**Background**

We make handling machines and sell them through dealers, who install and service them. Press shops and small packing lines ask for a floor-standing parallel-link palletizing robot arm with four driven axes. It moves light parts between press, table and pallet and keeps them level. The control cabinet is bought separately.

**Goals**

- Payload 8 kg including the gripper. The tool flange takes 240 N downward (the payload at 3 g).
- Reach 1,300 mm from the turning axis to the tool axis, at flange heights from 500 to 900 mm.
- Base swing of at least 280° in all, at 200°/s.
- Repeatability ±0.1 mm.
- Two-shift duty.
- After a runaway at full speed, damage stays in parts that a dealer can replace on site.
- Motors and harness can be changed with the robot standing on its floor plate.
- No re-zeroing after a power cut or routine upkeep.

**Constraints**

- 300 a year.
- Cost to us at most 6,000 euros without the cabinet.
- Mass at most 132 kg, for the dealers' small workshop cranes.
- Parked with the arm pointing forward, it fits a bay 600 mm wide.
- Oil mist, dust and hosing nearby: IP65.
- Floor plate: four M16 on a 296 mm square, and two 10 mm dowels at (105, 150) and (-105, -150) from its centre, the first figure forward and the second to the right.
- Tool face: ISO 9409-1-50-4-M6.
- Cabinet cable: size 16B rectangular connector, drives for 220 V servo motors. Air: 6 mm tube.
- Our shop mills, routs, turns, saws, laser-cuts, folds, welds, tumbles, paints and powder coats. Suppliers nearby do sand, die and investment casting, forging, extrusion, moulding, gear cutting, heat treatment, die cutting and circuit boards.

---

## What the reach asks of the links

I put the shoulder 180 mm ahead of the turning axis and 412 mm up, and the tool axis 115 mm ahead of the wrist pivot, with the flange 69 mm below it. The hardest corner is 1,300 mm out at 900 mm height. There the pivot lies 1,005 mm ahead of the shoulder and 557 mm above it, so √(1005² + 557²) = 1,149 mm away. Two equal links need at least 575 mm each. I take 600.

With the lower arm 68° forward and the forearm level, the tool axis stands 180 + 556 + 600 + 115 = 1,451 mm out. That is the load case for the drives.

## Where the drives and cables go

| Choice | Taken | Rejected, and why |
|---|---|---|
| Elbow drive | At the elbow | At the shoulder with a drive rod: it takes about 7 kg off the elbow, 39 N m at J2, but adds a crank, a rod and two joints beside the levelling rods |
| Base reducer | Solid centre, cables looped round its pedestal | Hollow shaft: a straight cable path, but a dearer reducer |
| Arm links | Aluminium sand castings | Welded steel tube: the reducer seats must be welded on and then machined |
| End stops | Mild steel pins that bend | Rigid stops: the castings and reducers take the blow |

J1 and J2 share one motor, reducer and input gear, which serves the cost limit.

## Torque at full stretch

Estimated masses are 15.1 kg for the lower arm, 14.3 for the forearm, 5.7 for crank and rods, and 6.7 for the wrist. The rods carry the wrist's own moment to the turret, so load and wrist act on J2 as if at the pivot.

| Axis | Needs | Has, rated / peak |
|---|---|---|
| J1 | About 55 kg m², rotor included, to 3.5 rad/s: 0.19 s at peak | 388 / 1,029 N m |
| J2 | 9.81 × (14.7 × 1.16 + 14.3 × 0.7 + 5.7 × 0.6 + 15.1 × 0.3) ≈ 343 N m; 530 with the load at 3 g | 388 / 1,029 N m |
| J3 | 9.81 × (14.7 × 0.6 + 14.3 × 0.15) ≈ 108 N m; 205 at 3 g | 155 / 466 N m |
| J4 | A 300 mm box of 8 kg, 0.12 kg m², and with the rotor and wave generator geared up 50:1 about 0.3: 110 rad/s² at rated torque | 33 / 73 N m |

The rated figures are motor torque × ratio × 0.8, as in 6 × 81 × 0.8 = 388.8 N m, and J4 is held to its reducer's 33 N m. At J1 the tilt is 240 N × 1.45 m plus about 330 N m of arm weight, 680 N m, and a little more from the turret's own weight. This reducer class bears an estimated 1.6 kN m in steady work and 3.3 in a shock.

Eight M10 hold the J2 carrier by friction: 8 × 38 kN × 0.15 × 46 mm = 2,100 N m, twice the peak. In the aluminium arm their heads bear on a hard steel ring.

Sixteen M6 hold each large reducer's case to the aluminium turret: 16 × 13 kN × 0.15 × 73.5 mm = 2,290 N m, again twice the peak. A tilting shock of 3.3 kN m adds 4 × 3,300 / (16 × 0.147) = 5.6 kN to the worst screw, well under its 13 kN. Each has 10 mm of thread in the casting, sheared at 13,000 / (π × 6 × 10 × 0.8) = 86 MPa, where A356-T6 bears about 140.

## Keeping the tool level

A rear rod ties the turret to a bell crank at the elbow, and an upper rod ties the crank to the wrist. Both are 600 mm between centres, so they are one part. Right- and left-hand threads set the length, and so the level.

The upper parallelogram goes dead with the forearm 42° up. The controller stops it at 30°, where the lever is 156 × sin 12° = 32 mm. With the load at 3 g and centred on the tool axis, a wrist moment of about 34 N m then puts 1.05 kN on the rod. Within J2's range the rear rod's lever never falls below 195 × sin 41° = 128 mm.

## Stops that give way

- **J1:** a post with a 22 mm neck bends at about 15 kN (22³/6 mm³ × 300 MPa over 35 mm). The turret's nose, which meets it, then bears 15,000 × 23 / (23 × 49² / 6) = 37 MPa at its root, of the 165 at which A356-T6 yields.
- **J2:** a 28 mm pin in the turret's leg meets two lugs on the lower arm. Its foot, 42 mm thick, sits 44 mm deep in the aluminium. With at most 26 kN on the pin, 58 mm out, the socket's mouth bears 26,000 × (4 × 44 + 6 × 58) / (44² × 42) = 168 MPa. A356-T6 yields at about 165 MPa in tension, but in a bore it bears about 1.5 times that, 250.
- **J3:** a 20 mm pin in the forearm meets the lower arm or the bell crank.

The J3 stop brakes against the linkage and puts an estimated 6.3 kN on the rear rod. Its 12 mm pin overhangs its spacer by half a ball and a lead-in: 6,300 × 8.5 / 169 = 317 MPa, where heat-treated 42CrMo4 yields at about 750.

## Pieces and processes for 300 a year

At this volume I avoid dies for the castings and covers. Sand casting asks for 1° draft, 2° in pockets, and 3 mm of stock on machined faces.

| Pieces | Material | Process |
|---|---|---|
| Base | Cast iron | Sand cast, milled, painted |
| Turret, lower arm, forearm, wrist housing | Aluminium A356 | Sand cast, machined, painted |
| Bell crank, rod anchor | Steel S355, 15 mm | Laser-cut, bored, powder coated |
| Crank stub and hub, spacers, tie rods, tool flange | Steel C45 | Turned |
| Rod pins, wrist pin | 42CrMo4 | Turned from heat-treated bar |
| Input gears | 16MnCr5 | Turned, hobbed, case-hardened, ground |
| Stop post and pins | Steel S235 | Turned |
| Wrist cup, caps, cable pipe | Aluminium 6061-T6 | Turned |
| Load rings | Wear steel 450 HB | Laser-cut |
| Hood, elbow box, lid, covers, hatch, shelf | Steel DC01 | Laser-cut, folded where needed |
| Connector plate, brackets | Steel S235 | Laser-cut, brackets folded |
| Gaskets | NBR, foam | Die-cut |
| Box posts | Aluminium 6061-T6 | Sawn, drilled |
| Boards | FR4 | Etched, machine placed |

Iron keeps the base stiff and cheap. Aluminium goes where its mass swings, and into the turret: in iron that would weigh 27.3 kg instead of 10.2, and the robot about 147. The base's walls are 7 mm thick; at 8 mm it would weigh about 2 kg more, and cables and grease would then take the robot to its limit. Servo motors with brakes and absolute encoders, reducers, bearings, rod ends, seals, connectors and glands are bought.

## Cables through a turning base

The J1 lines lie in two braided sleeves between two split glands. The loop rolls round the pedestal with a 98 mm bend. Wrapped round the axis, that tightens to about 77 mm, or 6.4 diameters of the 12 mm lines, so they must be drag-chain cables rated for 5.

The lines for elbow, wrist and tool then run up the hollow lower arm and cross the elbow in a conduit. The J4 leads run along the forearm in a sleeve. Air follows the harness to the elbow box. Two cells on a hatch in the connector plate feed the encoders through diodes, so either can be changed while the other holds the count. Their board is drawn bare: cell holders and diodes aren't in the model yet.

## Building and servicing it

1. Screw both large reducers to the turret.
2. Fit the lower cable bracket, shelf and stop post in the base, then lower the turret on and screw its carrier from below.
3. Fit the upper bracket, hood, rod anchor and the J1 and J2 motors.
4. Add the lower arm, then the forearm with its reducer, then the J3 motor and stop pin.
5. Fit the stub, bell crank and hub.
6. Build the wrist on a bench, grind its inner spacer to set the bearing preload, and pin it into the fork.
7. Set the rods to 600 mm, level the flange and lock the nuts.
8. Draw in the harness with the hood lifted, close hood and boxes, grease, and zero each axis with a gauge pin.

Motors come off from outside. Those of J2 and J3 hold the brakes, so the arm is propped first. J4's comes free once the tool flange is off, because the screw in its shaft lies behind that. The lower gland is reached through the connector box and the upper one through a slot under the hood.

## Check against the brief

| Target | Verdict |
|---|---|
| 8 kg, 240 N at the flange | Drives: met, with J2 at 530 of 1,029 N m and J3 at 205 of 466. Castings: to be load-tested |
| 1,300 mm reach, 500 to 900 mm high | Met: of the links' 1,200 mm it takes 1,149 at 900 mm height and 1,017 at 500 |
| 280° swing, 200°/s | Met: 320°, 220°/s |
| ±0.1 mm | To be tested: 14 arc seconds at full reach |
| Runaway damage | To be tested; post and pins are replaceable. The J2 stop's 26 kN × 106 mm = 2.8 kN m also tilts the J1 reducer; with the arm's weight and braking that nears its 3.3, so the sum must be finished, and the pin thinned if it passes. J4 has no hard stop, so a runaway there can wind up the tool's hoses; one that allows its 360° has still to be drawn |
| Motors and harness changed in place | Motors: met. Harness: to be tested, as its J1 loop is drawn in round the pedestal with the turret on |
| No re-zeroing | Not shown until the battery board has its parts; then the two cells hold the count if they are changed one at a time, and each, of about 2.4 Ah, can feed 0.2 mA for some 12,000 hours; after a new motor or harness, the axes concerned are zeroed with the gauge pin |
| 132 kg | Not shown: estimated 130 kg, of which the pieces are 127, the cables 2 and the grease 1. Thick cast walls can use up the rest, so the first castings must be weighed, and the patterns thinned if they are heavy |
| 600 mm bay, parked | Met: about 515 mm from shoulder motor to elbow conduit |
| IP65 | To be tested by spray; housings have gaskets or seals, but the split grommets in hood and elbow box must give way to glands if they leak |
| Floor, tool, cable and air interfaces | Met: 18 mm holes on the 296 mm square, both 10 mm dowels, ISO 9409-1-50-4-M6, 16B connector, 6 mm union |
| 6,000 euros | Not costed, so the parts list must be priced before release; served by sand castings, the shared J1 and J2 drive, the solid-centre reducer and folded covers |
| Two shifts | To be tested; J2 holds 343 of its rated 388 N m at full stretch, so long holds there leave little room. The cycle's mean torque and the lives of reducers, bearings and cables have to be worked out |

Three more weak spots remain. The aluminium turret costs stiffness: it gives about 110 / 72 = 1.5 times as much under load as an iron one, and the test for ±0.1 mm must show whether that does harm. If so, its leg needs more metal, within the mass limit. The J1 reducer can only be changed with the base lifted, which puts the dealer's hands under a hanging robot, and then under the lifted turret, to which the reducer stays screwed. A safe way to do this is missed so far. Before release there must be a stand that carries first the base and then the turret, without tipping, before anyone reaches under them, and the crane must hold the turret while its carrier is unscrewed from the base, as nothing else then keeps the arm's weight from tipping it off. The stand's footprint, its seats for base and turret and the room to reach the screws have still to be worked out. The forearm's 30° limit depends on the controller, with the bending pin behind it.

The model that follows doesn't have the stand.

design.py (build123d, millimetres) builds the pieces and their assembly, and ends with product, the parts list, where each made piece names the folder of its shop programs. Its other words: bodies: what moves as one, the first standing still; joins: how the copies of a body hold; joints: a tree, each at 0 in the pose drawn; loops: pins that close a linkage; couples: gears, screws, belts and cables; cables: drawn only; order: each copy with the way it comes from, and how far; show: about six seconds of the product at work; stands: false if it is held, hung or bolted down; mounted: what a wall, door or bench holds; yearly: how many are made in a year; spec: the ratings, loads, sizes and flows of such a product; drives: what moves each axis; tools: tool points with their payload; unit: two parts of one bought reducer or screw. Part 1 of 5:

FILE: design.py
"""Four-axis parallel-link handling robot: 8 kg payload, two 600 mm arms, a wrist that two rods keep level."""

import functools
import math
from dataclasses import dataclass
from types import SimpleNamespace as Sizes

from build123d import *


# ---------------------------------------------------------------- axes and links
J2_X, J2_Z = 180, 412
LINK = 600  # lower arm, forearm and both rods, between centres
LEAN, DROOP = 14.5, 1
REAR_ARM, REAR_ANGLE = 195, 161  # bell crank to the rear rod
FRONT_ARM, FRONT_ANGLE = 156, 42  # bell crank to the upper rod
J4_X = 115  # ahead of the wrist pivot
J1_RANGE, J2_RANGE, J3_RANGE = (-160, 160), (LEAN - 23, LEAN + 68), (-43, 92)
OVERRUN = 3  # degrees from the end of J1's range to its buffer

# ---------------------------------------------------------------- shop standards
DRAFT, POCKET_DRAFT = 1, 2
STOCK = 3  # on cast faces that are machined
LEAD = 0.5  # lead-in chamfers
PLAY = 0.04  # off the diameter of a pilot or journal
EDGE_BREAK = 0.3  # on the rims of the castings' machined faces; the programs cut it, and it isn't drawn
DOWEL_ROOM = 1  # at each end of a dowel's slot
PITCH = {3: 0.5, 4: 0.7, 5: 0.8, 6: 1, 8: 1.25, 10: 1.5, 12: 1.75}
TAP_DRILL = {3: 2.5, 4: 3.3, 5: 4.2, 6: 5, 8: 6.8, 10: 8.5, 12: 10.2}
CLEAR = {3: 3.4, 4: 4.5, 5: 5.5, 6: 6.6, 8: 9, 10: 11}
CAP_HEAD = {3: (5.5, 2.5), 4: (7, 3), 5: (8.5, 4), 6: (10, 5), 8: (13, 6), 10: (16, 8)}  # ISO 4762: head, key
CLAMP_GAP = 0.6  # left behind a clamped bearing stack, for its tolerances
SHEET, BEND_R = 1.5, 1
SEAM_GAP = 0.3  # between the walls of hood and elbow box, whose corners are TIG welded and dressed before the powder coat; the beads aren't drawn
FOAM_T, FOAM_GAP = 3, 2  # closed-cell gaskets of hood and box lid, free and fitted
BRACKET_T, BRACKET_R = 3, 3
PLATE = 15  # bell crank and rod anchor
BUFFER_D, BUFFER_H, BUFFER_STUD = 25, 20, (6, 10)  # polyurethane, on J1
ZERO_PIN, J4_ZERO_PIN = 6, 4  # gauge pins that pass a pair of holes across each joint when it stands at 0
EARTH_BOSS, LOCK_WASHER = (14, 3), (10, 5.3, 0.6)  # cast seat of an earth lug, faced to half its height; DIN 6798 A

# ---------------------------------------------------------------- bought drives; z runs from the motor's face toward the output
# Servo flanges 130, 80 and 60. Stator, brake and encoder are (from, to) behind the face
M130 = Sizes(frame=130, flange=12, body=131, cap=74, length=190, pilot=110, spigot=5, pcd=145, screw=8, screw_l=25, shaft=22, shaft_l=55,
             key=6, key_l=24, tap=6, tap_l=16, stator=(24, 84), iron=112, rotor=62, brake=(94, 120), encoder=(142, 172), notch=15)
M80 = Sizes(frame=80, flange=8, body=140, cap=74, length=178, pilot=70, spigot=3, pcd=90, screw=5, screw_l=20, shaft=19, shaft_l=35,
            key=6, key_l=20, tap=5, tap_l=18, stator=(20, 92), iron=70, rotor=40, brake=(102, 130), encoder=(148, 170), notch=9)
M60 = Sizes(frame=60, flange=7, body=137, cap=58, length=175, pilot=50, spigot=3, pcd=70, screw=4, screw_l=16, shaft=14, shaft_l=30,
            key=5, key_l=16, tap=5, tap_l=12, stator=(18, 88), iron=52, rotor=29, brake=(98, 127), encoder=(145, 167), notch=7.5)
POWER_SOCKET, ENCODER_SOCKET = (87, 59), (55, 163)  # on the 130 motors: off the axis, behind the face
SOCKET_D, SOCKET_L = 28, 10
FLUTES, CAP_RIBS, SHIELD_SCREWS, CAP_SCREWS = (-27, -18, 18, 27), (-24, -18, 18, 24), (60, 104), (66, 66)  # on the 130 motors
POWER_POLES, ENCODER_POLES = 6, 10  # inserts 18-12 and 18-1, which don't mate with each other
PLUG_REACH, PLUG_DROP, LEAD_BOSS = 66, 43, 8
# Cycloidal reducers of the 42N and 25N class, 81:1; their own z starts at the case flange's face, `gap` from the motor's
# Flange, pilots and case screws are those of the class
RV42 = Sizes(gap=76, flange_d=159, flange=20, pilot=133, case_l=42, length=48, pcd=147, screw=6, screw_l=30, hub=118, journal=106,
             out_pcd=92, out_screw=10, out_l=40, wall=18, dowel=8, dowel_r=27, pin_r=52, pin=4, throw=1, module=1, crank=20, motor=M130, seal_at=32)
RV25 = Sizes(gap=56, flange_d=133, flange=18, pilot=113, case_l=40, length=46, pcd=123, screw=5, screw_l=30, hub=94, journal=84,
             out_pcd=72, out_screw=8, out_l=35, wall=16, dowel=6, dowel_r=22, pin_r=42, pin=3, throw=0.8, module=0.8, crank=16, motor=M80, seal_at=14)
RV_SPIGOT, RV_SCREWS, RV_PINS, RV_SEAT = 12, 16, 40, 3
RV_OUT_ANGLES = [middle + 27 * k for middle in (90, 270) for k in (-1.5, -0.5, 0.5, 1.5)]
# Carrier screws of class 12.9, at 38 kN (M10) and 24 kN (M8), hold 2100 and 1040 N m by friction: twice the drives' peaks.
LOAD_RING_T = 4
SUN_TEETH, SPUR_TEETH, BACKLASH = 20, 40, 0.06
RV_RATIO = 1 + RV_PINS * SPUR_TEETH // SUN_TEETH
GEAR_HUB, GEAR_FACE, GEAR_END_SCREW = 35, 10, 80
INPUT_SEAL = (GEAR_HUB, 50, 8)  # DIN 3760
DATUM_D = GEAR_HUB + 7  # the neck behind that seal is bored with the reducer's pilot, and the motor's pilot is set from it
O_CORD, O_GROOVE, THIN_CORD, THIN_GROOVE = 2, 1.6, 1.5, 1.15
SEAL_WASHER = {4: (7, 4.5, 1), 5: (9, 5.7, 1), 6: (10, 6.7, 1)}  # bonded seals under small screws that reach the grease: outside, bore, thickness
# Strain wave unit of size 20, 50:1
WAVE = Sizes(gap=36, flange_d=90, flange=20, pilot=70, spigot=12, length=30, pcd=82, screw=4, screw_l=30, hub=70, out_pcd=58, out_screw=4, centre=30, ratio=50,
             input_seal=(26, 47, 7), seal_at=5, dowel=4, dowel_r=23)

# ---------------------------------------------------------------- base
FOOT, FOOT_Z, FOOT_TOP, FOOT_CORNER, FOOT_PAD = 352, 6, 27, 12, 96
ANCHOR_PITCH, ANCHOR_D, ANCHOR_FACE = 296, 18, 34  # M16 floor anchors
FLOOR_DOWELS, FLOOR_DOWEL = [(105, 150), (-105, -150)], (10, 14)  # put the robot back in its place
DRUM_R, DRUM_TOP, DRUM_WALL, DRUM_RIM = 177, 239, 7, 13
DRUM_FLOOR = 15  # carries the arm's overturning moment from the pedestal to the feet
FLOOR_Z = FOOT_Z + DRUM_FLOOR
GUSSET_ANGLES, GUSSET_TOP, GUSSET_R, GUSSET_T = (34, 56, 124, 236, 304, 326), 104, 209, 13
BOX_X, BOX_W, BOX_TOP, BOX_EDGE = -268, 232, 183, 8
BOX_MOUTH = (176, 100)
BOX_MOUTH_Z = 90
STOP_POST = Sizes(x=-189, side=25, head=190, top=235, shank=22, foot=143, boss=46, buffer_z=218, screw_z=163, screw_l=20, flat=1.5)
PEDESTAL_R, PEDESTAL_FOOT_R = 68, 78
DUST_SEAL_R, DUST_SEAL_W, DUST_GROOVE, DUST_GRIP, DUST_SQUEEZE = 167, 4, 4, 0.1, 0.7
PANEL, PANEL_T, GASKET_T, GASKET_GAP = (208, 126), 4, 2, 1.6
PANEL_SCREWS = [(u, v) for u in (-96, 0, 96) for v in (-56, 56)]
HAN_U, HAN_CUT, HAN_SCREWS = 52, (36, 86), (32, 103)  # size 16B bulkhead housing
AIR_AT, DRAIN_AT, EARTH_AT, AIR_D = (6, 25), (6, 0), (6, -25), 12
BASE_EARTH_AT, DRAIN_TUBE_Z = (-125, 45), 105
HATCH_U, HATCH, HATCH_MOUTH, HATCH_SCREWS = -48, (80, 98), (60, 78), (68, 86)  # carries the encoders' cells
BATTERY_BOARD, BATTERY_HOLES = (56, 72), (48, 64)
CELL_X, HOLDER_HOLES = (-11, 8), (6, 23.25, 2.64)  # AA holders: their two fixing holes, and the size of these
BOARD_T, STANDOFF, STANDOFF_D, CLINCH_D = 1.6, 10, 4.2, 4.2
# The J1 harness lies in two braided sleeves, side by side, between two glands. Its bend rolls half as far as the turret, and a shelf carries its upper run where the bend never comes
LOOP_BEND, LOOP_LOW, LOOP_HIGH = 330, 33, 229  # the bend's place in degrees about J1; the heights of the two runs, on the floor and under the turret
# Each sleeve: its radius about J1, its diameter, and (u, v) of each line in it
LOOP_SLEEVES = [Sizes(r=146, d=22, lines={"arm power": (4.3, 0), "J1 power": (-4.9, 4), "J2 power": (-4.9, -4)}),
                Sizes(r=124, d=20, lines={"arm signals": (-3.2, 0), "air": (6, 0), "J1 encoder": (2.6, 6.2), "J2 encoder": (2.6, -6.2)})]
LOOP_END, LOOP_HEADING = (-114, -19), 285  # both brackets stand here, one on the floor and one under the hood
LOOP_BRACKET = Sizes(width=56, reach=43, foot=(36, 22), screws=(20, 15.5), slit=14)
LOOP_SHELF = Sizes(angles=(112, 143, 174, 205, 236), radii=(75, 159), z=190, lip=20, bend=6, screws=[(81, 128), (81, 174), (81, 220)], boss=16)

# ---------------------------------------------------------------- turret
DISC_R, DISC_Z, DISC_CROWN, DISC_FALL, DISC_ROOF = 175, 241, 264, 1.2, 252
J1_FACE = DISC_Z + RV42.gap
NECK_R, PAD, PAD_T, MOTOR_FACING = 45, 130, 18, 178
J2_FACE = -72  # y of the shoulder motor's face
CHEEK_Y = J2_FACE + RV42.gap
CHEEK_R, CHEEK_T = 86, 34
LEG = [(-28, 254), (-22, 262), (24, 289), (84, 314), (91, 345), (95, J2_Z), (J2_X + 60, J2_Z), (239, 347), (189, 286), (172, 254)]
LEG_FLARE = [(250, 0, 174, 146), (285, 27, 166, 124), (345, 110, 140, 76), (J2_Z + 2, 150, 125, 62)]  # z, centre x, half length, half width
LEG_POCKET, LEG_WEB = [(100, 268), (126, 268), (140, 293), (216, 340), (120, 350), (100, 322)], -48
STOP_LUGS = [[(148, 84), (150, 107), (155, 108), (163, 84)], [(-12, 84), (-13, 106), (-20, 108), (-29, 84)]]  # angle and radius about J2
STOP_LUG_Y = (-28, 22)
# The J2 stop is a mild steel pin with a polyurethane sleeve, in a socket in the solid of the leg; two lugs on the lower arm's hub meet it 1.5 degrees beyond the range.
# The pin bends at 26 kN at most, 47 mm from the main bearings' middle: 1.2 kN m of tilt on a reducer that bears 3.3. So it takes the 320 J of a runaway at full reach
# within 11 degrees, before the rear rod is met, and is then replaced
J2_STOP = Sizes(r=106, angle=242, overrun=1.5, d=28, length=137, foot=(42, 44), root=1.5, pad=74, sleeve=(36, 27.4, 35), keeper=(6, 28))  # foot: diameter, length; keeper: its screw, and how far off
HUB_LUG, HUB_LUG_Y = [(72, 0), (115, 0), (112, 16), (50, 44)], 97  # out from J2 and back from its face; its far side, which passes under the rear rod
KEEPER_WASHER = (18, 6.4, 1.6)  # ISO 7093
J2_ZERO_AT = (94, -29)  # in the cheek's front lug
NOSE = (180, 203, 204, 256)  # meets the J1 stop: x from, to; z from, to
NOSE_ROOT, NOSE_ZERO_Z = (160, 62), 229  # x and half width where it runs into the disc
NOSE_HOLES = (227, 212)
HOOD_Z, HOOD_H, HOOD_X, HOOD_W, HOOD_CORNER, HOOD_FOOT = 264, 38, (-160, -80), 96, 13, 16
HOOD_SCREWS = [(x, side * 57) for x in (-138, -92) for side in (-1, 1)]
HOOD_SIDE_AT, HOOD_TOP_AT = (-114, 17), (-110, -10)  # its two cable entries
HOOD_MOUTH = (72, 92)  # in its gasket
CABLE_SLOT, CABLE_SLOT_BACK = (60, 66), 26  # lets the loop's bracket and gland through: its size, and its middle behind the bracket
POST_X, POST_Z, POST_W, POST_H = 5, 286, 84, 42  # the rod anchor's seat
# Four M10 hold 740 N m on the anchor by friction, and two dowels 260 more, at 250 MPa in the turret's aluminium: 1000 in all; the J3 stop asks 900 at most
POST_SCREWS, POST_DOWELS, POST_DOWEL = [(u, v) for u in (-31, 31) for v in (-10, 10)], [(-14, 0), (14, 0)], (10, 30)
ANCHOR_TIP_R, CLAMP_Z, CLAMP_PITCH = 20, 322, 26
GREASE_ANGLE, GREASE_Z, PLUG_D = 240, 272, 8
# Three M12 threads for eyebolts stand round the centre of mass: two in the disc, closed by set screws, and one over the shoulder motor
# The shoulder's seat is raised on a pad, so that a DIN 580 eye, 54 across, turns clear over the cheek
EYEBOLT, EYEBOLT_SEAT, LIFT_CIRCLE, LIFT_Z, SHOULDER_LIFT = 12, 30, (300, 2, 54), 259, (154, -53, 488)

# ---------------------------------------------------------------- lower arm; z runs from J2 to J3
ARM_NEAR, ARM_PART, ARM_FAR = 62, 72, 120  # y of near face, parting and far pads
ARM_BACK, ARM_WALL, ARM_EDGE = ARM_FAR - STOCK, 7, 6
ARM_HUB_R, ARM_BOSS_R, ARM_HEAD_R = 84, 74, 71
ARM_WAIST = [(79, 28), (49.5, 370), (63, 575)]  # half width, z
ARM_RIM, ARM_SINK, ARM_PANEL = 11, 3, (70, 540)
ARM_STOP, ARM_STOP_Y = (42, 36, 18, 102), 8  # a seat for a range limiter, like the cheek's lugs: across at top and bottom, along, its z
ARM_PAD, ARM_PAD_H = (28, 40, 492), 10
HUB_ROOM_R, HEAD_ROOM_R, HUB_COVER_D, HUB_COVER_PCD = 61, 47, 156, 140
WINDOW, WINDOW_Z, WINDOW_COVER, WINDOW_SCREWS = (52, 70), 462, (80, 100), (66, 86)
HUB_GLAND_Z, ARM_EARTH_Z = -30, 480
J3_ZERO_X, J3_ZERO_EAR = 80, (20, 82)  # along the forearm; the ear on the arm's head: across, its far side

# ---------------------------------------------------------------- forearm; x runs from J3 to the wrist pivot
FORE_W, ELBOW_R, ELBOW_RECESS_R, ELBOW_FLOOR = 76, 71, 64, -10
J3_FACE = -20  # y of the elbow motor's face
ELBOW_Y = J3_FACE + RV25.gap
FORE_ROOT = 45  # half depth at the elbow
WEB_POCKET, WEB_T = [(121, 22), (462, 8)], 10  # x and radius of its two round ends
SHELF_W, SHELF_Z = 106, 72
EAR_R, FORK_W, FORK_GAP, FORK_BACK = 23, 88, 58, 33
TIE_X, TIE_REACH, TIE_SCREW_Y, BUNDLE_D = (111, 251, 396), 14, -16, 12
TIE_SPLAY = 30  # degrees by which the last clip sends the J4 leads toward the near side
SPARE_HOLES = [(80, 14), (93, 14)]
# The J3 stop is a mild steel pin with two sleeves, which meet the lower arm's flank and the bell crank. It bends at 6.3 kN at most, and takes the 83 J of a runaway by 37.5 degrees up,
# 4.5 short of the linkage's dead centre. That puts 4.7 kN on the upper rod, 6.3 on the rear one, and 13 on a pivot bearing that bears 15
STOP_PIN = Sizes(at=(135, 0), d=20, length=136, foot=12, boss=44, boss_y=52, screw_y=45, sleeve=(26, 19.4, 25), sleeve_ys=(62, 123))
EBOX_W, EBOX_H, EBOX_Y, EBOX_LIP = 104, 146, (-38, 42), 16
LID_SCREW_IN, LID_SCREW_Z = 10, (26, 124)
GASKET_LAP, LID_GASKET_RIM = 1, 8  # a gasket runs this far past a wall's edge that bears on it; its width at the box's floor and roof
BOX_POST, BOX_POST_HOLE = (15, 20, 30), 15  # ties a side wall to the shelf; its screw from the lid's side
EBOX_FEET = [(side * (EBOX_W / 2 - LID_SCREW_IN), y) for y in (EBOX_Y[1] - 13, EBOX_Y[0] + SHEET + BOX_POST_HOLE) for side in (-1, 1)]
EBOX_ENTRY_Z, EBOX_REAR_Z, EBOX_FRONT_Z, EBOX_SOCKET_Z, EBOX_AIR_Z, EBOX_SOCKET_D = 123, 58, 22, 96, 50, 16
EBOX_FITTING_Y = 2
JUNCTION_BOARD, JUNCTION_HOLES, JUNCTION_Z = (66, 58), (58, 50), 70
STRIP_Z, STRIP_PITCH, STRIP_H = 29, 58, 16  # motor terminals
EARTH_BLOCK_Z, EARTH_WAYS = 12, [6 * k - 21 for k in range(8)]  # one spring clamp for each earth wire, all on one bar
EBOX_EARTH_AT, LID_EARTH_AT = (-32, 108), (24, 55)  # the lid's from its middle
WELD_STUD = Sizes(d=5, length=15, flange=(6.5, 0.8))  # ISO 13918 PT, for the earth wire; welded to the lid's inside by capacitor discharge
PIPE_D, PIPE_L = 36, 100  # carries the harness from the elbow box over rod and bell crank

# ---------------------------------------------------------------- bell crank and rods sideways
STUB_FLANGE, STUB_T, STUB_PCD, STUB_PILOT, STUB_SPIGOT = 136, 8, 118, 100, 4
CRANK_Y = ARM_FAR + STUB_T + 3
CRANK_BEARING, CRANK_NUT = (30, 62, 16), (45, 7, 1.5)  # two 7206 B, back to back; lock nut KM6: outside, thickness, pitch
CRANK_HUB_D, CRANK_HUB_PILOT, CRANK_PCD, CRANK_LIP, CRANK_CAP_T = 100, 72, 86, 3, 12
CRANK_BOSS_R, CRANK_TIP_R, CRANK_BAR = 52, 18, 28
CRANK_KNEE, CRANK_WINDOW = (-118, 51), [(-135, 62), (0, 18), (74, 87)]
ROD_D, ROD_THREAD, ROD_THREAD_L, ROD_FLATS = 16, 12, 30, (13, 6, 12)  # flats: across, from the shoulder, long
EYE = Sizes(bore=12, ball=22, width=16, head=32, ring=12, reach=50, shank=17, thread=22, engaged=18)  # ISO 12240-4, series K
SPACER_D, SPACER_L, SPACER_FLANGE, SPACER_SPIGOT = 17, 16, (32, 5), (20, 9)
ROD_Y = CRANK_Y - SPACER_L - EYE.width / 2
PIN_HEAD, PIN_KEY, PIN_THREAD, PIN_THREAD_L, PIN_HOLE = (18, 7), 6, 10, 17, 12.2

# ---------------------------------------------------------------- wrist; origin on the pivot
RING_R, RING_TOP, RING_BOTTOM, J4_FACE = 59, 30, -22, 34
TONGUE_W, TONGUE_R = 56, 22
WRIST_EAR, WRIST_EAR_R, BUTTRESS_W = [(20, 40), (102, 122), (130, 122), (150, 86), (172, 66), (178, RING_TOP)], 46, 36
EAR_X, NECK_TOP = (25, 38), 21  # where the ear starts, beside the fork and ahead of it
WRIST_PIN_Y = ROD_Y - EYE.width / 2 - SPACER_L
# Two 30202 stand back to back in one bore. Each cup is pressed in from its side against an outer spacer, and these bear on a circlip in the middle. The end screw clamps
# the cones on the inner spacer, which is ground for each wrist to 0.03 under the measured gap: that is the preload
PIVOT_BEARING = Sizes(bore=15, outside=35, width=11.75, cone=11, cup=10, rib=25, cup_bore=(28, 32), abutment=30)  # ISO 355: d, D, T, B, C
PIVOT_SEAT = PIVOT_BEARING.outside - 0.04  # tight enough to hold the cups in warm aluminium
PIVOT_D, PIVOT_RECESS, NILOS = 20, 0.5, (34, 0.3)  # the cones lie this far inside the tongue's faces; sealing ring: outside, thickness
PIVOT_CAP_D, PIVOT_CAP_T, PIVOT_PCD, CIRCLIP = 42, 4.5, 31, (37, 1.5, 1.6)  # DIN 472: groove, ring, groove's width
CUP_FLANGE, CUP_T, CUP_D, CUP_L, CUP_BORE, CUP_PILOT, CUP_PCD = 117, 11, 100, 34, 92, 98, 108
CUP_SPIGOT, CUP_LIP, FLANGE_SPIGOT = 7, 6, 8
WRIST_GREASE, WRIST_GREASE_Z = (0, 56), 16.5  # fill and vent, in degrees about J4
LEAD_BRACKET = Sizes(at=(71, -36), heading=70, rise=20, size=(16, 35), foot=29, screws=(15, 24), clip=28)  # takes the J4 leads in from the near side; heading and rise in degrees
OUTPUT_SEAL = (WAVE.hub, 85, 8)  # DIN 3760
FLANGE_D, FLANGE_T, FLANGE_L = 86, 12, 37
ISO_PCD, ISO_PILOT, ISO_DEPTH = 50, 31.5, 6  # ISO 9409-1-50-4-M6

# ---------------------------------------------------------------- cable entries: a groove for the wall, and (x, diameter) of each way
HARNESS_ENTRY = Sizes(hole=(46, 18), ways=((-13, 12), (1, 12), (13, 6)))
MOTOR_ENTRY = Sizes(hole=(56, 44), ways=((-14, 8), (-6, 5), (6, 5), (14, 8)))  # the hole passes a motor's plug
LEAD_ENTRY = Sizes(hole=(20, 12), ways=((-3.5, 6), (3.5, 5)))
ENTRY_LIP = 2.5
# Glands grip each line in an insert, and at the elbow the conduit too: (u, v, diameter) of each way
LOOP_WAYS = {"arm power": (10, 0, 12), "arm signals": (-10, 0, 12), "air": (0, 0, 6), "J1 power": (4.5, 10.5, 8), "J2 power": (4.5, -10.5, 8), "J1 encoder": (-4.5, 10, 5), "J2 encoder": (-4.5, -10, 5)}
ARM_WAYS = {"arm power": (-6.3, 0, 12), "arm signals": (6.3, 0, 12), "air": (0, 7.5, 6), "earth": (0, -7, 3)}
GLAND_PITCH, GLAND_THREAD_L, GLAND_NUT_H = 1.5, 10, 5
LOOP_GLAND = Sizes(thread=40, bore=34, body=52, length=26, nut=46)
ARM_GLAND = Sizes(thread=32, bore=26, body=36, length=26, conduit=34, socket=18, nut=36)  # NW29
BEND_COLLAR, BEND_RADIUS, BEND_ANGLE, BEND_MOUTH = 6, 36, 45, (40, 24)  # its elbow form


# ================================================================ features that the pieces share
def polar(r, angle):
    return r * math.cos(math.radians(angle)), r * math.sin(math.radians(angle))


def circle_of(pcd, count, first=0):
    return [polar(pcd / 2, first + 360 * k / count) for k in range(count)]


def corners_of(size):
    return [(u * size[0] / 2, v * size[1] / 2) for u, v in ((-1, -1), (1, -1), (1, 1), (-1, 1))]


def top(z, x=0, y=0):
    return Plane((x, y, z), (1, 0, 0), (0, 0, 1))


def under(z, x=0, y=0):
    return Plane((x, y, z), (1, 0, 0), (0, 0, -1))


def near(y, x=0, z=0):
    """A face that looks toward -y; its own axes are x and z."""
    return Plane((x, y, z), (1, 0, 0), (0, -1, 0))


def far(y, x=0, z=0):
    """A face that looks toward +y; its own axes are x and -z."""
    return Plane((x, y, z), (1, 0, 0), (0, 1, 0))


def turned(profile, plane=Plane.XY, mode=Mode.ADD, rounds=()):
    """Revolves (radius, height) corners about the plane's normal; rounds: (corner's index, radius)."""
    half = Plane(plane.origin, plane.x_dir, -plane.y_dir) * outline(profile, rounds=rounds)
    return revolve(half, Axis(plane.origin, plane.z_dir), mode=mode)


def tube(outside, bore, z0, z1, plane=Plane.XY, mode=Mode.ADD):
    return turned([(bore / 2, z0), (outside / 2, z0), (outside / 2, z1), (bore / 2, z1)], plane, mode)


def outline(corners, radius=0, rounds=()):
    """A polygon with all corners rounded, or those in rounds: (corner's index, radius)."""
    area = sum(a[0] * b[1] - a[1] * b[0] for a, b in zip(corners, [*corners[1:], corners[0]]))
    with BuildSketch() as shape:
        Polygon(*(corners if area > 0 else corners[::-1]), align=None)
        if radius:
            fillet(shape.vertices(), radius)
        for index, r in rounds:
            fillet(shape.vertices().sort_by_distance((*corners[index], 0))[0], r)
    return shape.sketch


def oblong(size, radius=0, at=(0, 0)):
    return outline([(at[0] + u, at[1] + v) for u, v in corners_of(size)], radius)


def discs(d, points=((0, 0),)):
    with BuildSketch() as shape:
        with Locations(*points):
            Circle(d / 2)
    return shape.sketch


def slot(size, at=(0, 0)):
    with BuildSketch() as shape:
        with Locations(at):
            SlotOverall(*size)
    return shape.sketch


def prism(sketch, plane, length, taper=0, edge=0, mode=Mode.ADD):
    """Extrudes the sketch from the plane along its normal, with draft and a rounded far edge."""
    way = Vector(0, 0, math.copysign(1, length))
    with BuildPart() as solid:
        extrude(sketch, abs(length), way)
        if taper:
            draft(solid.faces().sort_by(Axis.Z)[1:-1], Plane((0, 0, 0), z_dir=way), taper)
        if edge:
            fillet(solid.faces().sort_by(Axis((0, 0, 0), way))[-1].edges(), edge)
    return add(plane * solid.part, mode=mode)


def drawn(sketch, plane, ahead, behind, taper=DRAFT, edge=0, mode=Mode.ADD):
    """A cast shape that leaves the sand both ways from the parting plane."""
    prism(sketch, plane, ahead, taper, edge, mode)
    prism(sketch, plane, -behind, taper, edge, mode)


def blend(builder, radius):
    """Rounds the seam that the last shape made where it met the casting."""
    fillet(builder.edges(Select.NEW), radius)


@dataclass(frozen=True)
class Holes:
    """Like holes in the face `plane`. kind: drill, flat (a counterbore or spot face), ream or tap; a blind thread is drilled three pitches deeper."""

    plane: Plane
    points: list
    d: float
    depth: float
    kind: str = "drill"
    through: bool = False
    above: float = 0  # cast metal that stands over the face
    to_floor: bool = False  # cut in a jig to its floor, with no run-out

    @property
    def drilled(self):
        return self.depth + (0 if self.through or self.to_floor else {"tap": 3 * PITCH.get(self.d, 0), "ream": 2}.get(self.kind, 0))

    @property
    def drill_d(self):
        return {"tap": TAP_DRILL.get(self.d), "ream": self.d - 0.2}.get(self.kind, self.d)

    def tools(self):
        core = [(self.drill_d / 2, -self.depth), (self.drill_d / 2, -self.drilled)] if self.drilled > self.depth else []
        with BuildPart() as hole:
            turned([(0, self.above), (self.d / 2, self.above), (self.d / 2, -self.depth), *core, (0, -self.drilled)])
        return [place * hole.part for place in self.places()]

    def places(self, lift=0):
        return [self.plane.location * Pos(u, v, lift) for u, v in self.points]

    def threads(self):
        return [{"male": False, "d": self.d, "pitch": PITCH[self.d], "from": list(a.position), "to": list(b.position)} for a, b in zip(self.places(), self.places(-self.depth))]


@dataclass(frozen=True)
class Bore:
    """A stepped bore in the face `plane`: (diameter, depth, is a fit) from the mouth in; each fit starts with a lead-in."""

    plane: Plane
    steps: list

    def tools(self):
        profile, start = [(0, 0)], 0
        for d, depth, fit in self.steps:
            profile += [(d / 2 + LEAD, -start), (d / 2, -start - LEAD)] if fit else [(d / 2, -start)]
            profile.append((d / 2, -depth))
            start = depth
        with BuildPart() as bore:
            turned(profile + [(0, -start)], self.plane)
        return [bore.part]


@dataclass(frozen=True)
class DowelSlot:
    """Takes the dowel of a joint whose pilot is centred on `plane`. It runs toward that centre, so that the pilot alone centres the joint and the dowel only clocks it."""

    plane: Plane
    r: float
    angle: float
    dowel: float
    depth: float

    @property
    def frame(self):
        return Plane(self.plane.location * Rot(0, 0, self.angle) * Pos(self.r, 0))

    @property
    def size(self):
        return self.dowel + 2 * DOWEL_ROOM, self.dowel + PLAY

    def tools(self):
        with BuildPart() as pocket:
            prism(slot(self.size), self.frame, -self.depth)
        return [pocket.part]


def cut_all(features):
    add([tool for feature in features.values() for tool in feature.tools()], mode=Mode.SUBTRACT)


def motor_seat(rv, plane):
    """Pilot, input seal's seat and screws for a reducer's motor."""
    m, (_, seal_d, seal_w) = rv.motor, INPUT_SEAL
    bore = Bore(plane, [(m.pilot, m.spigot + 1, True), (seal_d + 6, rv.seal_at, False), (seal_d, rv.seal_at + seal_w, True), (DATUM_D, rv.gap - RV_SPIGOT, False)])
    return bore, Holes(plane, circle_of(m.pcd, 4, 45), m.screw, m.screw_l - m.flange + 2, "tap")


def case_seat(rv, plane):
    """Pilot and screws for a reducer's case."""
    return Bore(plane, [(rv.pilot, RV_SPIGOT + 1, True)]), Holes(plane, circle_of(rv.pcd, RV_SCREWS, 180 / RV_SCREWS), rv.screw, rv.screw_l - rv.flange + 2, "tap")


def carrier_points(rv):
    return [polar(rv.out_pcd / 2, angle) for angle in RV_OUT_ANGLES]


def carrier_grip(rv):
    return rv.wall + LOAD_RING_T


def load_ring_sizes(rv):
    """Outside and bore."""
    return rv.out_pcd + 2 * rv.out_screw, rv.out_pcd - 2 * rv.out_screw


def screw_ring(rv):
    """The bore of the O-ring round each carrier screw."""
    return rv.out_screw + 2


def carrier_seat(rv, plane, name, wall):
    """Pilot, dowel and screws for a reducer's carrier, whose face lies in `plane`; the middle clears the input gear's screw."""
    return {
        f"{name} pilot": Bore(plane.offset(RV_SEAT), [(rv.hub, RV_SEAT, True), (24, RV_SEAT + 7, False)]),
        f"{name} holes": Holes(plane, carrier_points(rv), CLEAR[rv.out_screw], wall, through=True),
        f"{name} O-ring seats": Holes(plane, carrier_points(rv), screw_ring(rv) + 2 * THIN_CORD + 0.2, THIN_GROOVE, "flat"),
        f"{name} dowel": DowelSlot(plane, rv.dowel_r, 90, rv.dowel, rv.dowel + 2),
    }


def drain(plane, wall):
    return Holes(plane.offset(-7), [(0, 0)], PLUG_D, wall - 7, "tap", through=True)


def earth_seat(floor, at):
    """A bare face on the boss that stands on `floor`, and the screw's thread."""
    (d, high), face = EARTH_BOSS, floor.offset(EARTH_BOSS[1] / 2)
    return {"earth face": Holes(floor.offset(high), [at], d + 2, high / 2, "flat", above=0.5), "earth screw": Holes(face, [at], 5, 10, "tap")}


def spacer_seats(plane, points):
    """Bored for a rod spacer's spigot, which stays clear of the floor."""
    return Holes(plane, points, SPACER_SPIGOT[0], SPACER_SPIGOT[1] + CLAMP_GAP, "flat")


def radial(r, angle, z, x=0):
    """A face that looks outward from an upright axis."""
    u, v = polar(r, angle)
    return Plane((x + u, v, z), z_dir=(*polar(1, angle), 0))


def loop_end(z, up):
    """A loop bracket's place: z runs into the loop, and y toward the foot, which is above (up: 1) or below (-1)."""
    return Plane((*LOOP_END, z), (*polar(up, LOOP_HEADING + 90), 0), (*polar(1, LOOP_HEADING), 0))


def loop_screws(end, thread_l, **more):
    (pitch, out), foot = LOOP_BRACKET.screws, end.origin.Z + end.y_dir.Z * (LOOP_BRACKET.reach - BRACKET_T * (end.y_dir.Z > 0))
    return Holes(top(foot), [tuple(end.from_local_coords((side * pitch / 2, 0, out)))[:2] for side in (-1, 1)], 5, thread_l, "tap", **more)


REAR_PIN, FRONT_PIN = polar(REAR_ARM, REAR_ANGLE), polar(FRONT_ARM, FRONT_ANGLE)


# ================================================================ base
def drum_r(z):
    return DRUM_R - (z - FOOT_TOP) * math.tan(math.radians(DRAFT))


PEDESTAL_Z = DISC_Z - RV42.length
PEDESTAL_CEILING = PEDESTAL_Z - carrier_grip(RV42) - 2
BOX_FACE = Plane((BOX_X, 0, BOX_MOUTH_Z), (0, -1, 0), (-1, 0, 0))
LOWER_END = loop_end(FLOOR_Z + LOOP_BRACKET.reach, -1)
SHELF_POINTS = [polar(*at) for at in LOOP_SHELF.screws]
SHELF_SEAT = LOOP_SHELF.z - SHEET
POST_SCREW_X = STOP_POST.x - STOP_POST.shank / 2 - STOP_POST.screw_l
BASE_CUTS = {
    **carrier_seat(RV42, top(PEDESTAL_Z), "carrier", carrier_grip(RV42)),
    "carrier spot faces": Holes(under(PEDESTAL_CEILING - 1), carrier_points(RV42), CAP_HEAD[RV42.out_screw][0] + 2, STOCK, "flat", above=2),
    "drain": drain(top(PEDESTAL_Z), PEDESTAL_Z - PEDESTAL_CEILING),
    "anchor holes": Holes(top(FOOT_TOP + 2), corners_of((ANCHOR_PITCH, ANCHOR_PITCH)), ANCHOR_D, FOOT_TOP + 2, through=True),
    "anchor faces": Holes(top(FOOT_TOP + 4), corners_of((ANCHOR_PITCH, ANCHOR_PITCH)), ANCHOR_FACE, 2, "flat", above=1),
    "floor dowels": Holes(under(0), FLOOR_DOWELS, *FLOOR_DOWEL, "ream"),
    "panel screws": Holes(BOX_FACE, PANEL_SCREWS, 5, 10, "tap"),
    "post socket": Holes(top(BOX_TOP), [(STOP_POST.x, 0)], STOP_POST.shank, BOX_TOP - STOP_POST.foot, "flat", above=1),
    "post screw's way": Holes(BOX_FACE, [(0, STOP_POST.screw_z - BOX_MOUTH_Z)], CLEAR[8], POST_SCREW_X - BOX_X, "flat"),
    "post screw": Holes(BOX_FACE.offset(BOX_X - POST_SCREW_X), [(0, STOP_POST.screw_z - BOX_MOUTH_Z)], 8, STOP_POST.screw_l + 1, "tap", through=True),
    "bracket screws": loop_screws(LOWER_END, DRUM_FLOOR, through=True),
    "shelf faces": Holes(top(SHELF_SEAT + 2), SHELF_POINTS, LOOP_SHELF.boss + 8, 2, "flat", above=0.5),
    "shelf screws": Holes(top(SHELF_SEAT), SHELF_POINTS, 5, 9, "tap"),
    **earth_seat(top(FLOOR_Z), BASE_EARTH_AT),
    "drain tube": Holes(radial(PEDESTAL_FOOT_R, 180, DRAIN_TUBE_Z), [(0, 0)], 6.5, 2 * DRUM_WALL + 2, through=True),
    "zero hole": Holes(radial(drum_r(NOSE_ZERO_Z), 0, NOSE_ZERO_Z), [(0, 0)], ZERO_PIN, 7, "ream", above=1, to_floor=True),
}


@functools.cache
def base_blank():
    """The base's outside as cast; the parting is the foot's underside."""
    parting = top(FOOT_Z)
    with BuildPart() as blank:
        prism(oblong((FOOT, FOOT), FOOT_CORNER), parting, FOOT_TOP - FOOT_Z, DRAFT, edge=2)
        for at in corners_of((FOOT - FOOT_PAD - 2, FOOT - FOOT_PAD - 2)):
            prism(oblong((FOOT_PAD, FOOT_PAD), FOOT_CORNER, at), parting, -FOOT_Z - STOCK, 10)
        turned([(0, FOOT_Z), (drum_r(FOOT_Z), FOOT_Z), (drum_r(DRUM_TOP + STOCK), DRUM_TOP + STOCK), (0, DRUM_TOP + STOCK)])
        blend(blank, 4)
        length = -BOX_X + STOCK + 2
        prism(oblong((length, BOX_W), BOX_EDGE, (-length / 2, 0)), parting, BOX_TOP - FOOT_Z, DRAFT, edge=BOX_EDGE - 4)
        blend(blank, 4)
        for at in corners_of((ANCHOR_PITCH, ANCHOR_PITCH)):
            prism(discs(ANCHOR_FACE + 8, [at]), top(FOOT_TOP - 2), 6, 10)
            blend(blank, 2)
        add([Rot(0, 0, angle) * gusset() for angle in GUSSET_ANGLES])
        blend(blank, 3)
    return blank.part


@functools.cache
def gusset():
    with BuildPart() as rib:
        for z, reach, thick in ((FOOT_TOP - 4, GUSSET_R, GUSSET_T + 2), (GUSSET_TOP, drum_r(GUSSET_TOP) - 0.5, GUSSET_T - 3)):
            with BuildSketch(top(z)):
                add(oblong((50, thick), thick / 2 - 1, (reach - 25, 0)))
        loft()
    return rib.part


@functools.cache
def base_rooms():
    """The harness well round the pedestal with the connector box, less the bosses for stop post, shelf and earth; and the hollow of the pedestal."""
    floor, rim = FLOOR_Z, DRUM_TOP - 14
    crown = PEDESTAL_Z + RV_SEAT + STOCK
    with BuildPart() as well:
        turned([(PEDESTAL_FOOT_R, floor), (drum_r(floor) - DRUM_WALL, floor), (drum_r(rim) - DRUM_WALL, rim - 12), (drum_r(DRUM_TOP) - DRUM_RIM, rim),
                (drum_r(DRUM_TOP) - DRUM_RIM, DRUM_TOP + 10), (0, DRUM_TOP + 10), (0, crown), (PEDESTAL_R, crown)], rounds=[(0, 6), (1, 6)])
        roof = BOX_TOP - DRUM_WALL - 2  # thicker than the walls, as it carries the stop post
        prism(oblong((BOX_W - 2 * DRUM_WALL - 6, roof - floor), 8, (0, (roof + floor) / 2 - BOX_MOUTH_Z)), BOX_FACE.offset(-15), BOX_X + 15 + 108)
        prism(oblong(BOX_MOUTH, 10), BOX_FACE.offset(10), -30)
        post, rib = STOP_POST, (STOP_POST.x - BOX_X - 5, 20)
        prism(discs(post.boss, [(post.x, 0)]), top(BOX_TOP - 2), post.foot - DRUM_WALL - BOX_TOP + 2, edge=4, mode=Mode.SUBTRACT)
        prism(oblong(rib, 0, (post.x - rib[0] / 2, 0)), top(BOX_TOP - 2), post.screw_z - rib[1] / 2 - BOX_TOP + 2, edge=4, mode=Mode.SUBTRACT)
        for r, angle in LOOP_SHELF.screws:
            boss = Rot(0, 0, angle) * slot((2 * LOOP_SHELF.boss, LOOP_SHELF.boss), (r - LOOP_SHELF.boss / 2, 0))
            prism(boss, top(SHELF_SEAT + 2), -LOOP_SHELF.boss, edge=3, mode=Mode.SUBTRACT)
        prism(discs(EARTH_BOSS[0], [BASE_EARTH_AT]), top(floor), EARTH_BOSS[1], 10, mode=Mode.SUBTRACT)
    ceiling = PEDESTAL_CEILING
    with BuildPart() as hollow:
        turned([(0, FOOT_Z - 1), (PEDESTAL_FOOT_R - DRUM_WALL - 1, FOOT_Z - 1), (PEDESTAL_R - DRUM_WALL, ceiling), (0, ceiling)], rounds=[(2, 5)])
    return well.part, hollow.part


def make_base():
    with BuildPart() as base:
        add(base_blank())
        add(base_rooms(), mode=Mode.SUBTRACT)
        for face in (under(0), top(DRUM_TOP), BOX_FACE):
            split(bisect_by=face, keep=Keep.BOTTOM)
        tube(2 * PEDESTAL_R + 10, 0, 0, STOCK + 1, top(PEDESTAL_Z + RV_SEAT), Mode.SUBTRACT)
        tube(2 * DUST_SEAL_R + DUST_SEAL_W, 2 * DUST_SEAL_R - DUST_SEAL_W, -DUST_GROOVE, 0, top(DRUM_TOP), Mode.SUBTRACT)
        cut_all(BASE_CUTS)
    return base.part


# ================================================================ turret
J2_CHEEK = far(CHEEK_Y, J2_X, J2_Z)
POST_FACE = far(CRANK_Y, POST_X, POST_Z)
UPPER_END = loop_end(HOOD_Z + BRACKET_T - LOOP_BRACKET.reach, 1)
SLOT_PLACE = Plane((*tuple(UPPER_END.origin - UPPER_END.z_dir * CABLE_SLOT_BACK)[:2], HOOD_Z), UPPER_END.x_dir, (0, 0, 1))
CHEEK_TOP = J2_Z + CHEEK_R - 1
NOSE_LEAN = 180 - J1_RANGE[1] - OVERRUN


def nose_flank(side):
    """It leans so that it meets the post's buffer flat."""
    post = STOP_POST
    face = Plane((-(NOSE[0] + NOSE[1]) / 2 / math.cos(math.radians(NOSE_LEAN)) + 10, side * (post.side / 2 + BUFFER_H), 0), (-side, 0, 0), (0, -side, 0))
    return Plane(Rot(0, 0, side * (NOSE_LEAN - 180)) * face.location)


def nose_holes(side):
    flank = nose_flank(side)
    along = ((NOSE[0] + NOSE[1]) / 2 - flank.origin.X) / flank.x_dir.X
    return Holes(flank, [(along, z * flank.y_dir.Z) for z in NOSE_HOLES], 8, 10, to_floor=True)


J2_STOP_AT = polar(J2_STOP.r, J2_STOP.angle)
J2_STOP_FACE = far(CHEEK_Y, J2_X + J2_STOP_AT[0], J2_Z + J2_STOP_AT[1])
LIFT_POINTS = circle_of(*LIFT_CIRCLE)
TURRET_CUTS = {
    **dict(zip(("J1 motor bore", "J1 motor screws"), motor_seat(RV42, top(J1_FACE)))),
    **dict(zip(("J1 case bore", "J1 case screws"), case_seat(RV42, under(DISC_Z)))),
    **dict(zip(("J2 motor bore", "J2 motor screws"), motor_seat(RV42, near(J2_FACE, J2_X, J2_Z)))),
    **dict(zip(("J2 case bore", "J2 case screws"), case_seat(RV42, J2_CHEEK))),
    "hood screws": Holes(top(HOOD_Z), HOOD_SCREWS, 5, HOOD_Z - DISC_ROOF, "tap", through=True),
    "post screws": Holes(POST_FACE, [(u, -v) for u, v in POST_SCREWS], 10, 23, "tap"),
    "post dowels": Holes(POST_FACE, [(u, -v) for u, v in POST_DOWELS], POST_DOWEL[0], POST_DOWEL[1] - PLATE, "ream"),
    "near nose holes": nose_holes(-1),
    "far nose holes": nose_holes(1),
    "J1 zero hole": Holes(radial(NOSE[1], 0, NOSE_ZERO_Z), [(0, 0)], ZERO_PIN, NOSE[1] - NOSE[0], "ream", through=True),
    "J2 zero hole": Holes(far(STOP_LUG_Y[1], J2_X, J2_Z), [(J2_ZERO_AT[0], -J2_ZERO_AT[1])], ZERO_PIN, 10, "ream"),
    "stop socket": Bore(J2_STOP_FACE, [(*J2_STOP.foot, True)]),
    "keeper screw": Holes(J2_STOP_FACE, [polar(J2_STOP.keeper[1], 270 - J2_STOP.angle)], J2_STOP.keeper[0], 13, "tap"),
    "eyebolt seats": Holes(top(LIFT_Z + STOCK), LIFT_POINTS, EYEBOLT_SEAT, STOCK, "flat"),
    "eyebolts": Holes(top(LIFT_Z), LIFT_POINTS, EYEBOLT, LIFT_Z - DISC_Z, "tap", through=True),
    "shoulder eyebolt's seat": Holes(top(SHOULDER_LIFT[2] + STOCK), [SHOULDER_LIFT[:2]], EYEBOLT_SEAT + 2, STOCK, "flat"),
    "shoulder eyebolt": Holes(top(SHOULDER_LIFT[2]), [SHOULDER_LIFT[:2]], EYEBOLT, 21, "tap"),
    "bracket screws": loop_screws(UPPER_END, HOOD_Z - DISC_ROOF, through=True),
    "J1 grease": Holes(radial(NECK_R, GREASE_ANGLE, GREASE_Z), [(0, 0)], PLUG_D, 26, "tap", through=True, above=2),
    "J2 grease": Holes(top(CHEEK_TOP, J2_X, CHEEK_Y - 23), [(0, 0)], PLUG_D, 32, "tap", through=True),
}


def turret_leg():
    """The flared leg under the shoulder, with its pocket."""
    with BuildPart() as flare:
        for z, x, length, width in LEG_FLARE:
            with BuildSketch(top(z, x)):
                Ellipse(length, width)
        loft()
    with BuildPart() as leg:
        side = outline(LEG, rounds=[(2, 120), (3, 14), (8, 40)])
        prism(side, near(0), 150, DRAFT)
        add(flare.part, mode=Mode.INTERSECT)
        prism(side, near(0), -CHEEK_Y + 1, 10)
        prism(outline(LEG_POCKET, 6), near(LEG_WEB), 100, -POCKET_DRAFT, mode=Mode.SUBTRACT)
        blend(leg, 2)
    return leg.part


def turret_nose():
    """A tongue beside the drum, on a root that spreads along the disc's rim."""
    (x0, x1, z0, z1), (root_x, root_y) = NOSE, NOSE_ROOT
    with BuildPart() as nose:
        drawn(outline([(x0, z0), (x1, z0), (x1, z1), (root_x, z1), (root_x, DISC_Z + 1), (x0, DISC_Z + 1)], 2), near(0), root_y, root_y)
        for side in (-1, 1):
            flank = nose_flank(side)
            prism(oblong((4 * root_y, 2 * (DISC_Z + 2.5))), flank, root_y, -DRAFT, mode=Mode.SUBTRACT)
            tip = flank.origin + flank.x_dir * ((x1 - flank.origin.X) / flank.x_dir.X)
            split(bisect_by=Plane(tip + Vector(0, side, 0), z_dir=(root_y - abs(tip.Y), side * (x1 - root_x), 0)), keep=Keep.BOTTOM)
    return nose.part

@functools.cache
def turret_blank():
    """The turret's outside as cast; the parting is y = 0."""
    parting, shoulder = near(0), near(0, J2_X, J2_Z)
    with BuildPart() as blank:
        pad_z = J1_FACE - PAD_T
        turned([(0, DISC_Z - STOCK - 2), (DUST_SEAL_R - 9, DISC_Z - STOCK - 2), (DISC_R, DISC_Z - 1.5), (DISC_R, DISC_CROWN + 1), (0, DISC_CROWN + 1)], rounds=[(3, 8)])
        for side in (-1, 1):
            fall = polar(1, DISC_FALL)
            split(bisect_by=Plane((0, 0, DISC_CROWN), (1, 0, 0), (0, side * fall[1], fall[0])), keep=Keep.BOTTOM)
        turned([(0, DISC_ROOF), (NECK_R + 12, DISC_ROOF), (NECK_R + 12, DISC_CROWN - 3), (NECK_R, DISC_CROWN + 2), (NECK_R, pad_z + 4), (0, pad_z + 4)], rounds=[(3, 6)])
        drawn(oblong((PAD + 2, PAD_T + STOCK + 2), 3, (0, pad_z + (PAD_T + STOCK) / 2)), parting, PAD / 2, PAD / 2)
        blend(blank, 3)
        add(turret_leg())
        prism(outline([(22, 280), (PAD / 2 + 10, 280), (PAD / 2 + 10, pad_z + 6), (22, pad_z + 6)], 3), parting, PAD / 2 - 3, DRAFT)
        blend(blank, 3)
        prism(discs(2 * CHEEK_R), shoulder, CHEEK_T - CHEEK_Y, DRAFT, edge=6)
        prism(discs(2 * CHEEK_R), shoulder, -CHEEK_Y - STOCK, DRAFT)
        prism(oblong((PAD + 6, PAD + 6), 28), shoulder, STOCK - J2_FACE, DRAFT)
        for lug in STOP_LUGS:
            drawn(outline([polar(r, angle) for angle, r in lug], 3), shoulder, -STOP_LUG_Y[0], STOP_LUG_Y[1], edge=2)
        prism(discs(J2_STOP.pad, [J2_STOP_AT]), shoulder, -CHEEK_Y - STOCK, DRAFT)
        lift_x, _, lift_z = SHOULDER_LIFT
        prism(oblong((EYEBOLT_SEAT + 6, EYEBOLT_SEAT), 3, (lift_x, lift_z + STOCK - EYEBOLT_SEAT / 2)), parting, -J2_FACE - 2, DRAFT, edge=2)
        add(turret_nose())
        drawn(oblong((POST_W + 4, POST_H + 16), 5, (POST_X, POST_Z - 6)), parting, 1, CRANK_Y + STOCK)
        drawn(oblong((HOOD_X[1] - HOOD_X[0] + 4, 18), 3, (sum(HOOD_X) / 2, HOOD_Z + STOCK - 9)), parting, HOOD_W / 2 + HOOD_FOOT + 3, HOOD_W / 2 + HOOD_FOOT + 3)
    return blank.part


def drive_room(rv, plane):
    """What is cored out between a motor's face, in `plane`, and its reducer."""
    m, wide = rv.motor, rv.pilot / 2 - STOCK
    with BuildPart() as room:
        turned([(0, STOCK + 3), (m.pilot / 2 - STOCK, STOCK + 3), (m.pilot / 2 - STOCK, -m.spigot + 1), (GEAR_HUB / 2, -m.spigot + 1), (GEAR_HUB / 2, -rv.gap + RV_SPIGOT - 1),
                (wide, -rv.gap + RV_SPIGOT - 1), (wide, -rv.gap - STOCK - 5), (0, -rv.gap - STOCK - 5)], plane)
    return room.part


@functools.cache
def turret_rooms():
    """Cored out: the J1 bore with the recess under the disc, and the J2 bore with a well on each side of the seal's wall, less three bosses for eyebolts."""
    with BuildPart() as j1:
        add(drive_room(RV42, top(J1_FACE)))
        inner, outer = RV42.flange_d / 2 + 4, DUST_SEAL_R - 8
        turned([(inner, DISC_Z - 8), (outer, DISC_Z - 8), (outer - 2, DISC_ROOF), (inner + 2, DISC_ROOF + 1)], rounds=[(2, 5), (3, 5)])
        for at in LIFT_POINTS:
            prism(discs(2 * EYEBOLT + 2), under(DISC_ROOF + 2, *at), DISC_ROOF + 2 - DISC_Z + STOCK, POCKET_DRAFT, edge=2, mode=Mode.SUBTRACT)
    with BuildPart() as j2:
        face = near(J2_FACE, J2_X, J2_Z)
        add(drive_room(RV42, face))
        wall = (-RV42.seal_at + STOCK, -RV42.seal_at - INPUT_SEAL[2] - 4)
        turned([(0, 0), (M130.pilot / 2 - STOCK, 0), (M130.pilot / 2 - 5, wall[0]), (0, wall[0])], face, rounds=[(2, 5)])
        turned([(0, wall[1]), (RV42.pilot / 2 - 10, wall[1]), (RV42.pilot / 2 - 7, -RV42.gap), (0, -RV42.gap)], face, rounds=[(1, 5)])
        prism(discs(2 * EYEBOLT - 2), under(SHOULDER_LIFT[2], *SHOULDER_LIFT[:2]), TURRET_CUTS["shoulder eyebolt"].drilled + 6, edge=4, mode=Mode.SUBTRACT)
    return j1.part, j2.part


def make_turret():
    with BuildPart() as turret:
        add(turret_blank())
        add(turret_rooms(), mode=Mode.SUBTRACT)
        tube(2 * DISC_R + 4, 0, 0, 10, under(DISC_Z), Mode.SUBTRACT)
        prism(oblong((PAD + 10, PAD + 10)), top(J1_FACE), 6, mode=Mode.SUBTRACT)
        tube(MOTOR_FACING, 0, 0, 6, near(J2_FACE, J2_X, J2_Z), Mode.SUBTRACT)
        tube(RV42.flange_d + 4, 0, 0, 6, J2_CHEEK, Mode.SUBTRACT)
        tube(J2_STOP.pad + 4, 0, 0, 6, J2_STOP_FACE, Mode.SUBTRACT)
        prism(oblong((POST_W + 10, POST_H + 2), 0), POST_FACE, 6, mode=Mode.SUBTRACT)
        prism(oblong((HOOD_X[1] - HOOD_X[0] + 8, HOOD_W + 2 * HOOD_FOOT + 10), 0, (sum(HOOD_X) / 2, 0)), top(HOOD_Z), 6, mode=Mode.SUBTRACT)
        split(bisect_by=top(CHEEK_TOP), keep=Keep.BOTTOM)
        prism(oblong(CABLE_SLOT, 12), SLOT_PLACE, DISC_ROOF - STOCK - HOOD_Z, mode=Mode.SUBTRACT)
        cut_all(TURRET_CUTS)
    return turret.part


# ================================================================ lower arm
J2_OUT, J3_OUT = CHEEK_Y + RV42.length, ELBOW_Y + RV25.length
ARM_FLOOR, HEAD_FLOOR = J2_OUT + RV42.wall + 2, J3_OUT + RV25.wall + 2
ARM_ZERO_AT = [(Rot(0, 0, -LEAN) * Pos(*J2_ZERO_AT)).position, Vector(*polar(J3_ZERO_X, -LEAN - DROOP)) + Vector(0, LINK)]
ARM_CUTS = {
    **carrier_seat(RV42, near(J2_OUT), "J2", RV42.wall),
    **carrier_seat(RV25, near(J3_OUT, 0, LINK), "J3", RV25.wall),
    "J2 ring's seat": Bore(far(ARM_FLOOR + 1), [(load_ring_sizes(RV42)[0] + 1, STOCK, False)]),
    "J3 ring's seat": Bore(far(HEAD_FLOOR + 1, 0, LINK), [(load_ring_sizes(RV25)[0] + 1, STOCK, False)]),
    "drain": drain(near(J2_OUT), RV42.wall),
    **{f"{joint} zero hole": Holes(far(y), [(at.X, -at.Y)], ZERO_PIN, y - ARM_NEAR, "ream", through=True) for joint, at, y in zip(("J2", "J3"), ARM_ZERO_AT, (HUB_LUG_Y, J3_ZERO_EAR[1]))},
    **earth_seat(far(ARM_FLOOR), (0, -ARM_EARTH_Z)),
    "limiter screw": Holes(near(ARM_STOP_Y), [(0, ARM_STOP[3])], 5, 12, "tap"),
    "stub bore": Bore(far(ARM_FAR, 0, LINK), [(STUB_PILOT, STUB_SPIGOT + 1, True)]),
    "stub screws": Holes(far(ARM_FAR, 0, LINK), circle_of(STUB_PCD, 6), 6, 14, "tap"),
    "hub cover screws": Holes(far(ARM_FAR), circle_of(HUB_COVER_PCD, 6), 5, 11, "tap"),
    "window screws": Holes(far(ARM_FAR, 0, WINDOW_Z), corners_of(WINDOW_SCREWS), 5, 10, "tap", through=True),
}


def waisted(inset, z0, z1, radius):
    """The lower arm's side view between two heights, set in from its flanks."""
    flank = [(x - inset, z) for x, z in ARM_WAIST]
    with BuildSketch() as side:
        with BuildLine():
            ThreePointArc(*flank)
            ThreePointArc(*[(-x, z) for x, z in flank])
            for x, z in (flank[0], flank[-1]):
                Line((x, z), (-x, z))
        make_face()
        add(oblong((200, z1 - z0), 0, (0, (z0 + z1) / 2)), mode=Mode.INTERSECT)
        fillet(side.vertices(), radius)
    return side.sketch


def hub_lug(end, side):
    """A lug's side view: its face meets the stop's sleeve when the arm has overrun that end of its range; side: -1 the rear end, 1 the front."""
    turn = end + side * J2_STOP.overrun - LEAN
    return Rot(0, 0, J2_STOP.angle + turn) * outline([(out, side * (J2_STOP.sleeve[0] / 2 + back)) for out, back in HUB_LUG], 3)


@functools.cache
def arm_blank():
    """The lower arm's outside as cast."""
    parting, head = near(ARM_PART), near(ARM_PART, 0, LINK)
    front, back = ARM_PART - ARM_NEAR, ARM_FAR + STOCK - ARM_PART
    with BuildPart() as blank:
        drawn(waisted(0, ARM_WAIST[0][1] + 1, ARM_WAIST[-1][1] - 1, 10), parting, front, ARM_BACK - ARM_PART, edge=ARM_EDGE)
        prism(waisted(ARM_RIM + ARM_SINK, *ARM_PANEL, 10), near(ARM_NEAR + ARM_SINK), ARM_SINK + 1, -45, mode=Mode.SUBTRACT)
        for plane, radius in ((parting, ARM_HUB_R), (head, ARM_HEAD_R)):
            prism(discs(2 * radius), plane, front + 1, DRAFT, edge=3)
            prism(discs(2 * radius), plane, -back, DRAFT)
        prism(discs(2 * ARM_BOSS_R), parting, ARM_PART - J2_OUT + RV_SEAT + STOCK, 10)
        blend(blank, 2)
        for end, side in zip(J2_RANGE, (-1, 1)):
            drawn(hub_lug(end, side), parting, front, HUB_LUG_Y - ARM_PART)
        ear_d, ear_y = J3_ZERO_EAR
        drawn(Rot(0, 0, -LEAN - DROOP) * slot((2 * ear_d, ear_d), (J3_ZERO_X - ear_d / 2, 0)), head, front, ear_y - ARM_PART, edge=2)
        upper, lower, along, z = ARM_STOP
        pad = outline([(-lower / 2, z - along / 2), (lower / 2, z - along / 2), (upper / 2, z + along / 2), (-upper / 2, z + along / 2)], 4)
        prism(pad, near(ARM_NEAR + 5), ARM_NEAR + 5 - ARM_STOP_Y, POCKET_DRAFT, edge=2)
        blend(blank, 3)
        prism(oblong((ARM_PAD[0] + 3, ARM_PAD[1] + 3), 6, (0, ARM_PAD[2])), near(ARM_NEAR + 5), ARM_PAD_H + 5, 6, edge=3)
        blend(blank, 3)
        prism(oblong((WINDOW_COVER[0] + 4, WINDOW_COVER[1] + 4), 10, (0, WINDOW_Z)), near(ARM_BACK - 3), -3 - 2 * STOCK, 5)
        blend(blank, 2)
    return blank.part
